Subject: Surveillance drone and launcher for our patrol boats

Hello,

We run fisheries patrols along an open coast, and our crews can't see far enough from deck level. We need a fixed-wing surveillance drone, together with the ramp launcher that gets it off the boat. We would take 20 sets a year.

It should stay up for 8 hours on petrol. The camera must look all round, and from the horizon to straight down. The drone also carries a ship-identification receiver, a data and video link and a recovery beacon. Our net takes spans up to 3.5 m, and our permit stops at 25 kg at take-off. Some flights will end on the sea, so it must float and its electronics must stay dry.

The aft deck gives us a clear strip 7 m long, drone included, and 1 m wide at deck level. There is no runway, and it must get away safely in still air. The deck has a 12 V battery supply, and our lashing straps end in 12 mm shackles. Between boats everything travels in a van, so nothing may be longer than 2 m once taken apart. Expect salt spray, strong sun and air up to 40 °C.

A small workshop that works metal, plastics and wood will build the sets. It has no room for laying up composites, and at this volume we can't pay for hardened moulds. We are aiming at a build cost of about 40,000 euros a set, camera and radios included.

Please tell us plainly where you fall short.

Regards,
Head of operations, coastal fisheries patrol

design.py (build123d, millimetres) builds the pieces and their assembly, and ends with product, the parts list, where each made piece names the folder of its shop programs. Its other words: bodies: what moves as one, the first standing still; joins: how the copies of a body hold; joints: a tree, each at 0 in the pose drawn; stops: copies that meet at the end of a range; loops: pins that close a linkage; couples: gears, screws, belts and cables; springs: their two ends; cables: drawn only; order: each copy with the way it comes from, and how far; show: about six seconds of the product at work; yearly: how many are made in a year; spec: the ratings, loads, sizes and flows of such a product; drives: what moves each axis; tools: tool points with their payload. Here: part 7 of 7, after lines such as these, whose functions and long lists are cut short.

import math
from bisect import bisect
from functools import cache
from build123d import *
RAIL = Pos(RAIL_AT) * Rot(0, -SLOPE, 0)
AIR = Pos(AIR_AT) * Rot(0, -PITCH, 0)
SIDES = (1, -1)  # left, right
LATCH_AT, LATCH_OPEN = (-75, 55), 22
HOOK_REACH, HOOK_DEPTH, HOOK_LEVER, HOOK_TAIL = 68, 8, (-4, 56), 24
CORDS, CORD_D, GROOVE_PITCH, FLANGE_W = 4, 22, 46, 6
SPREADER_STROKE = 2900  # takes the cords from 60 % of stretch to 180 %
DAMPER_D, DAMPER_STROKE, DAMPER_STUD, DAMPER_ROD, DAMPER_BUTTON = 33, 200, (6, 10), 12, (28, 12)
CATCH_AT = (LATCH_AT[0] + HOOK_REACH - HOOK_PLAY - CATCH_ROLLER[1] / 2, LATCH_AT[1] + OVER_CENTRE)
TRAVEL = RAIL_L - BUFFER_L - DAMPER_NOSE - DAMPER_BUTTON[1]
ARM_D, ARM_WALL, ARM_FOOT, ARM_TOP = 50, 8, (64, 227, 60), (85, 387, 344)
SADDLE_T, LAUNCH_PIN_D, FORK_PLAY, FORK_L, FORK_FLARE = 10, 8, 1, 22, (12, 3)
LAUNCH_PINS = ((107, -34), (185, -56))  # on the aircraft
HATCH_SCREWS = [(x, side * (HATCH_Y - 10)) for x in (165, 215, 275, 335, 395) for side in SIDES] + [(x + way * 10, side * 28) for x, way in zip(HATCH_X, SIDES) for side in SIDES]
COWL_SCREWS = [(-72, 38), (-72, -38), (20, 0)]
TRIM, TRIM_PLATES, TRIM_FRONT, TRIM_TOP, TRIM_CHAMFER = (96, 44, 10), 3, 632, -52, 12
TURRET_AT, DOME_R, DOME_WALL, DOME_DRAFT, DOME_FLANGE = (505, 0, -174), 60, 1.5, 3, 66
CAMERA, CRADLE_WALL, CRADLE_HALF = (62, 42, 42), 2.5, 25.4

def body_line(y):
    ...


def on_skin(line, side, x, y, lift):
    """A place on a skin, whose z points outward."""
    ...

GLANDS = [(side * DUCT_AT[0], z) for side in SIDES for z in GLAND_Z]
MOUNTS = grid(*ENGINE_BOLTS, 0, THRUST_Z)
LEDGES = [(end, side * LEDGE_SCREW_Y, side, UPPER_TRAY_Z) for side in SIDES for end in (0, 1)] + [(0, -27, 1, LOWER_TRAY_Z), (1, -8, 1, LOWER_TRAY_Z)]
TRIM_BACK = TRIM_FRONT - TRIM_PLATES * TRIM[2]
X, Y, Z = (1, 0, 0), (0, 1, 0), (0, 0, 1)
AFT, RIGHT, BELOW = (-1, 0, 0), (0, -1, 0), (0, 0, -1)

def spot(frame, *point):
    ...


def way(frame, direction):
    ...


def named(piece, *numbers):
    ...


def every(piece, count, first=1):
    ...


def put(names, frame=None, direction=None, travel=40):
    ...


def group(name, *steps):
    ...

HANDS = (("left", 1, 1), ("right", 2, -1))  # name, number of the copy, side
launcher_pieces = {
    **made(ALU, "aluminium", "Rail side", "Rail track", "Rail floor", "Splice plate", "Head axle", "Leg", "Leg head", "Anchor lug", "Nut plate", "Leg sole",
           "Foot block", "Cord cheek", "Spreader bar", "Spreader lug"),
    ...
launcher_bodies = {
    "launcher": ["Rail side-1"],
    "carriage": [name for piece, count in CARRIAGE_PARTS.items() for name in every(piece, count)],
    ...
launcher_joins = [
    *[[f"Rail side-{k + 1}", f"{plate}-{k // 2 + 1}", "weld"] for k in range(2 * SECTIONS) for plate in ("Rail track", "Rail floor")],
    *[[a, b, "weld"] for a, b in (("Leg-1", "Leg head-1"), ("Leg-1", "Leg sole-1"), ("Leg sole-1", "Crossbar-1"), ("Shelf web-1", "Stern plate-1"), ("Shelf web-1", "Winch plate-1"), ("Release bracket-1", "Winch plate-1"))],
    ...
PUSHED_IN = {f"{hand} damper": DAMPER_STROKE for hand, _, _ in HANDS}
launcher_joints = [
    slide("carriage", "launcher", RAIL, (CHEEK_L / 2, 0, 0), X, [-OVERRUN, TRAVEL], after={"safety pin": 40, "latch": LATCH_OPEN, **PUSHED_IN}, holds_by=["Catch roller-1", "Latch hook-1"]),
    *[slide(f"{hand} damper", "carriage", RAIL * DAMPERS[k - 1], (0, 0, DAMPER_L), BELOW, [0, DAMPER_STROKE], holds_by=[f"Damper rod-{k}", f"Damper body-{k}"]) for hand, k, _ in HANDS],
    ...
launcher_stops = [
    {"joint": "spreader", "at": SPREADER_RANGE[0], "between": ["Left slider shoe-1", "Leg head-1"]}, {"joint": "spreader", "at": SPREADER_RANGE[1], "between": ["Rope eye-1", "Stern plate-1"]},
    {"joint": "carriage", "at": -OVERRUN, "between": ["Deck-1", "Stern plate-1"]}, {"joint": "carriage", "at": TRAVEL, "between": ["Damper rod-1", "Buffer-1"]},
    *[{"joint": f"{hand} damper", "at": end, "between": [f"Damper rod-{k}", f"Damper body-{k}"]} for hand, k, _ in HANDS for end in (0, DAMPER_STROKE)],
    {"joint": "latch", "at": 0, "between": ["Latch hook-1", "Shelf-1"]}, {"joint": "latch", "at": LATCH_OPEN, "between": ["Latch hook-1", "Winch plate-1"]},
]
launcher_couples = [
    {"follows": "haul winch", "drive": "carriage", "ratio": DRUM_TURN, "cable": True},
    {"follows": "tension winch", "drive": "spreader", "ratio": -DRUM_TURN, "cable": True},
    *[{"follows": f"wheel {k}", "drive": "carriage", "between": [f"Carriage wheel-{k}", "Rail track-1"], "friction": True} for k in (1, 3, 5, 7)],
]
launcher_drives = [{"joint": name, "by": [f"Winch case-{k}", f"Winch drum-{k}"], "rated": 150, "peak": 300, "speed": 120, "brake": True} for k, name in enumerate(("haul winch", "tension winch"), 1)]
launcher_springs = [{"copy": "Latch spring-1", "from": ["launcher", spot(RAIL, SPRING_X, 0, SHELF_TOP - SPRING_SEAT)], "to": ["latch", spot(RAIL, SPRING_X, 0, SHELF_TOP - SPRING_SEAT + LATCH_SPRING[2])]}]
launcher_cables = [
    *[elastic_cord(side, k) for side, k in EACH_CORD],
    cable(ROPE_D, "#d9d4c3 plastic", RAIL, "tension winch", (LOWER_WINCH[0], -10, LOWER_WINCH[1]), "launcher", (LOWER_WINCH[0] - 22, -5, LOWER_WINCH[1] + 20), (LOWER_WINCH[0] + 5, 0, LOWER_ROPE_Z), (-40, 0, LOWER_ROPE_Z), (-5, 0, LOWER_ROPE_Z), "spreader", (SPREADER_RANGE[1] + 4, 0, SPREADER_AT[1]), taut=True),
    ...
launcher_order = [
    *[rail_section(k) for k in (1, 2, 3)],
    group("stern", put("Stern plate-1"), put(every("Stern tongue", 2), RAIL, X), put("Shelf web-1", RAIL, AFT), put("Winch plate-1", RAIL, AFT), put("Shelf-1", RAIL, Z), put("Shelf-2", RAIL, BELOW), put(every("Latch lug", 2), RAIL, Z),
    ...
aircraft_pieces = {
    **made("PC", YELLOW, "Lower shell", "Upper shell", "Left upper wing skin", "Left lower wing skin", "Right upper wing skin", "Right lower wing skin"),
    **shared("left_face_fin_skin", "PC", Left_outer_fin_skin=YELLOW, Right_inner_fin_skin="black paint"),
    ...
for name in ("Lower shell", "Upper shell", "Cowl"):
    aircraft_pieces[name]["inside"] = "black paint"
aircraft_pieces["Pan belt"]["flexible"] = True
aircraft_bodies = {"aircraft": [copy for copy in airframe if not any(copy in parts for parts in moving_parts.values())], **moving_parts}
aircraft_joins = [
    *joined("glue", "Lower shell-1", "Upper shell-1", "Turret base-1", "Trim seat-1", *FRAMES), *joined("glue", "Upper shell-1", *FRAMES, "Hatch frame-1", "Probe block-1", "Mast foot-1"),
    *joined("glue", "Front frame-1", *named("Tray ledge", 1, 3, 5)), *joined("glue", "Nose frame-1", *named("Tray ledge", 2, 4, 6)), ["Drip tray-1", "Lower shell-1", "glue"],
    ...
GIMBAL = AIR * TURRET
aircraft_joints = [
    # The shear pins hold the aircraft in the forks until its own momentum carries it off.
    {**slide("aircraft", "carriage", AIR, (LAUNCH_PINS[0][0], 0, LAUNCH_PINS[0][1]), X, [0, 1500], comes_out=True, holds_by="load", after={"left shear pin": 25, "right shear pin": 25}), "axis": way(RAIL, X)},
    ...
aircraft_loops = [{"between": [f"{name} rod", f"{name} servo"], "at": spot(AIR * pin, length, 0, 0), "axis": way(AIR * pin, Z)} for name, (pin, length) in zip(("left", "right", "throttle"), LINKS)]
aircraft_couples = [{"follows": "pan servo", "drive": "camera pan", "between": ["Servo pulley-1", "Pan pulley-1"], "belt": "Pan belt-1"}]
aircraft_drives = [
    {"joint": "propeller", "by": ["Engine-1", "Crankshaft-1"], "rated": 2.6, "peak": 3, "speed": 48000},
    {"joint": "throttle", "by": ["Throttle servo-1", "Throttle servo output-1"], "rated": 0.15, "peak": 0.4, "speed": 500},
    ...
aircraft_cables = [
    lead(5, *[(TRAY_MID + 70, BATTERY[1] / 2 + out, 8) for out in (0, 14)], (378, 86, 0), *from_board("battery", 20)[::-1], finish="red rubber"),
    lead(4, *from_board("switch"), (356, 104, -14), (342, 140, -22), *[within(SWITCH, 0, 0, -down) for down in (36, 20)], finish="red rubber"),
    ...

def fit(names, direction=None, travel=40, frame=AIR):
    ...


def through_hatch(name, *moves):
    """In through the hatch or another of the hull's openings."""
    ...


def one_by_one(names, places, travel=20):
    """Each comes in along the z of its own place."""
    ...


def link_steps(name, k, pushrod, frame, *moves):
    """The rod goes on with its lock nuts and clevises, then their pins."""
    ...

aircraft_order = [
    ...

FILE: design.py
    group("aircraft", fit("Lower shell-1"), fit("Bow strip-1", Z), fit(["Left nose strip-1", "Right nose strip-1"], Z), fit("Drip tray-1", Z, 120), fit(["Tank vent-1", "Fuel filler-1"], BELOW, 20),
          fit("@firewall", Z, 160), fit("@tank", Z, 160), fit("@front frame", Z, 160), fit("Nose frame-1", Z, 160), fit(every("Grommet", len(GLANDS)), X, 12),
          *[fit(f"@ledge {k}", (SIDES[end], 0, 0)) for k, (end, *_) in enumerate(LEDGES, 1)], fit("@carry-through", Z, 80), fit("@turret base", Z, 140), fit("@trim seat", Z, 140), fit("@upper shell", Z, 140),
          through_hatch("Ignition-1", (0, 0, 2), (-16, 0, 0), (0, 0, 80)), fit(every("Ignition screw", 2), Z, 80),
          fit("@engine", Z, 220), *[through_hatch(screw, (-11, 0, 0), (0, math.copysign(13, y), 0), (8, 0, 0), (0, 0, 180)) for screw, (y, _) in zip(every("Engine screw", 4), MOUNTS)],
          *link_steps("throttle rod", 3, "Throttle rod-1", AIR, (9, 0, 0), (0, -36, 0), (0, 0, 20), (-16, 0, 0), (0, 36, 0), (0, 0, 100)),
          *[through_hatch(f"Trim plate-{k}", ((k - TRIM_PLATES) * TRIM[2], 0, 0), (0, 0, 26), (TURRET_AT[0] - TRIM_BACK - TRIM[2] / 2, 0, 0), (0, 0, -170)) for k in range(1, TRIM_PLATES + 1)],
          *[through_hatch(screw, (-110, 0, 0), (0, 0, -140)) for screw in every("Trim screw", 2)],
          fit("@gimbal", BELOW, 140), through_hatch("Turret washer-1", (0, 0, -20), (-4, 12, 0), (0, 0, -100)), fit(every("Turret washer", 2, 2), BELOW, 100),  # the first passes beside the lens
          fit(every("Turret screw", 3), BELOW, 100), fit("Dome seal-1", BELOW, 80), fit("Dome-1", BELOW, 80), fit("Dome ring-1", BELOW, 100), fit(every("Ring screw", 6), BELOW),
          fit("@lower tray", Z, 200), fit(named("Tray screw", 5, 6), Z, 200),
          through_hatch("@right tray", (0, 0, 8), (0, 59, 0), (0, 0, 150)), through_hatch("@left tray", (0, 0, 36), (0, -59, 0), (0, 0, 130)), fit(every("Tray screw", 4), Z, 140),
          *[step for hand, _, side in HANDS for step in (fit(f"@{hand} boom", (0, side, 0), 60), fit(f"@{hand} wing", (0, side, 0), 420))], fit(every("Wing bolt", 2), Z, 60),
          through_hatch("@battery", (0, 0, 45), (4, 0, 0), (0, 0, 90)), fit("Battery strap-1", Z, 130), fit(every("Strap screw", 2), Z, 130), fit("Hatch-1", Z),
          *[step for piece in ("Hatch washer", "Hatch screw") for step in one_by_one(every(piece, len(HATCH_SCREWS)), [on_skin(body_line, 1, x, y, 0) for x, y in HATCH_SCREWS])],
          fit("Cowl-1", Z, 130), *one_by_one(every("Cowl screw", 3), [on_skin(body_line, 1, x, y, 0) for x, y in COWL_SCREWS], 60),
          *[fit(f"{name}-1", AFT, 100) for name in ("Backplate", "Propeller", "Propeller washer", "Propeller nut", "Spinner", "Spinner screw")]),
    put("@aircraft", RAIL, X, 700), put("Shear pin-1", RAIL, Y), put("Shear pin-2", RAIL, RIGHT),
]


def eyes(angle):
    return {f"eye {k}": angle for k in range(1, 2 * CORDS + 1)}

product = {
    "name": "Maritime surveillance drone on its launcher",
    "yearly": 20,
    "pieces": {**launcher_pieces, **aircraft_pieces},
    "bodies": {**launcher_bodies, **aircraft_bodies},
    "joins": launcher_joins + aircraft_joins,
    "joints": launcher_joints + aircraft_joints,
    "stops": launcher_stops,
    "loops": aircraft_loops,
    "couples": launcher_couples + aircraft_couples,
    "drives": launcher_drives + aircraft_drives,
    "springs": launcher_springs,
    "cables": launcher_cables + aircraft_cables,
    "order": launcher_order + aircraft_order,
    "tools": [{"on": "Camera-1", "at": spot(GIMBAL, CAMERA[0] / 2 + 16, 0, 0), "payload_kg": 0}],
    "show": [
        {"move": {"left elevon": 20, "right elevon": -20, "camera pan": 150, "camera tilt": 60, "spreader": SPREADER_STROKE / 2}, "seconds": 1},
        {"move": {"left elevon": -20, "right elevon": 20, "camera pan": -150, "camera tilt": 90, "spreader": SPREADER_STROKE, "propeller": 360, "throttle": -30}, "seconds": 1.2},
        {"move": {"left elevon": 8, "right elevon": 8, "camera pan": 0, "camera tilt": 20, "safety pin": 40, "propeller": 1080, "throttle": 35}, "seconds": 0.8, "steady": True},
        {"move": {"latch": LATCH_OPEN, "propeller": 1440}, "seconds": 0.3, "steady": True},
        {"move": {"carriage": 3300, **eyes(35), "propeller": 2880}, "seconds": 1.4, "steady": True},
        {"move": {"carriage": 3900, **eyes(135), "left shear pin": 25, "right shear pin": 25, "propeller": 3240}, "seconds": 0.25, "steady": True},
        {"move": {"carriage": TRAVEL - DAMPER_STROKE, **eyes(162), "aircraft": 700, "propeller": 3780}, "seconds": 0.55, "steady": True},
        {"move": {"carriage": TRAVEL, **PUSHED_IN, **eyes(165), "aircraft": 1500, "propeller": 4320}, "seconds": 0.45, "steady": True},
    ],
    "spec": {"size": [None, 3100, None], "grams": 99400, "volts": 14.8, "run_hours": 8, "hot": {"Engine-1": 150, "Silencer-1": 250},
             "loads": [{"on": "Latch hook-1", "newtons": 4900, "way": way(RAIL, X), "at": spot(RAIL, LATCH_AT[0] + HOOK_REACH, 0, CATCH_AT[1])},
                       *[{"on": f"Saddle-{k}", "newtons": 1100, "way": way(RAIL, AFT), "at": spot(AIR, LAUNCH_PINS[0][0] - LAUNCH_PIN_D / 2, side * ARM_TOP[1], LAUNCH_PINS[0][1])} for _, k, side in HANDS]]},
}
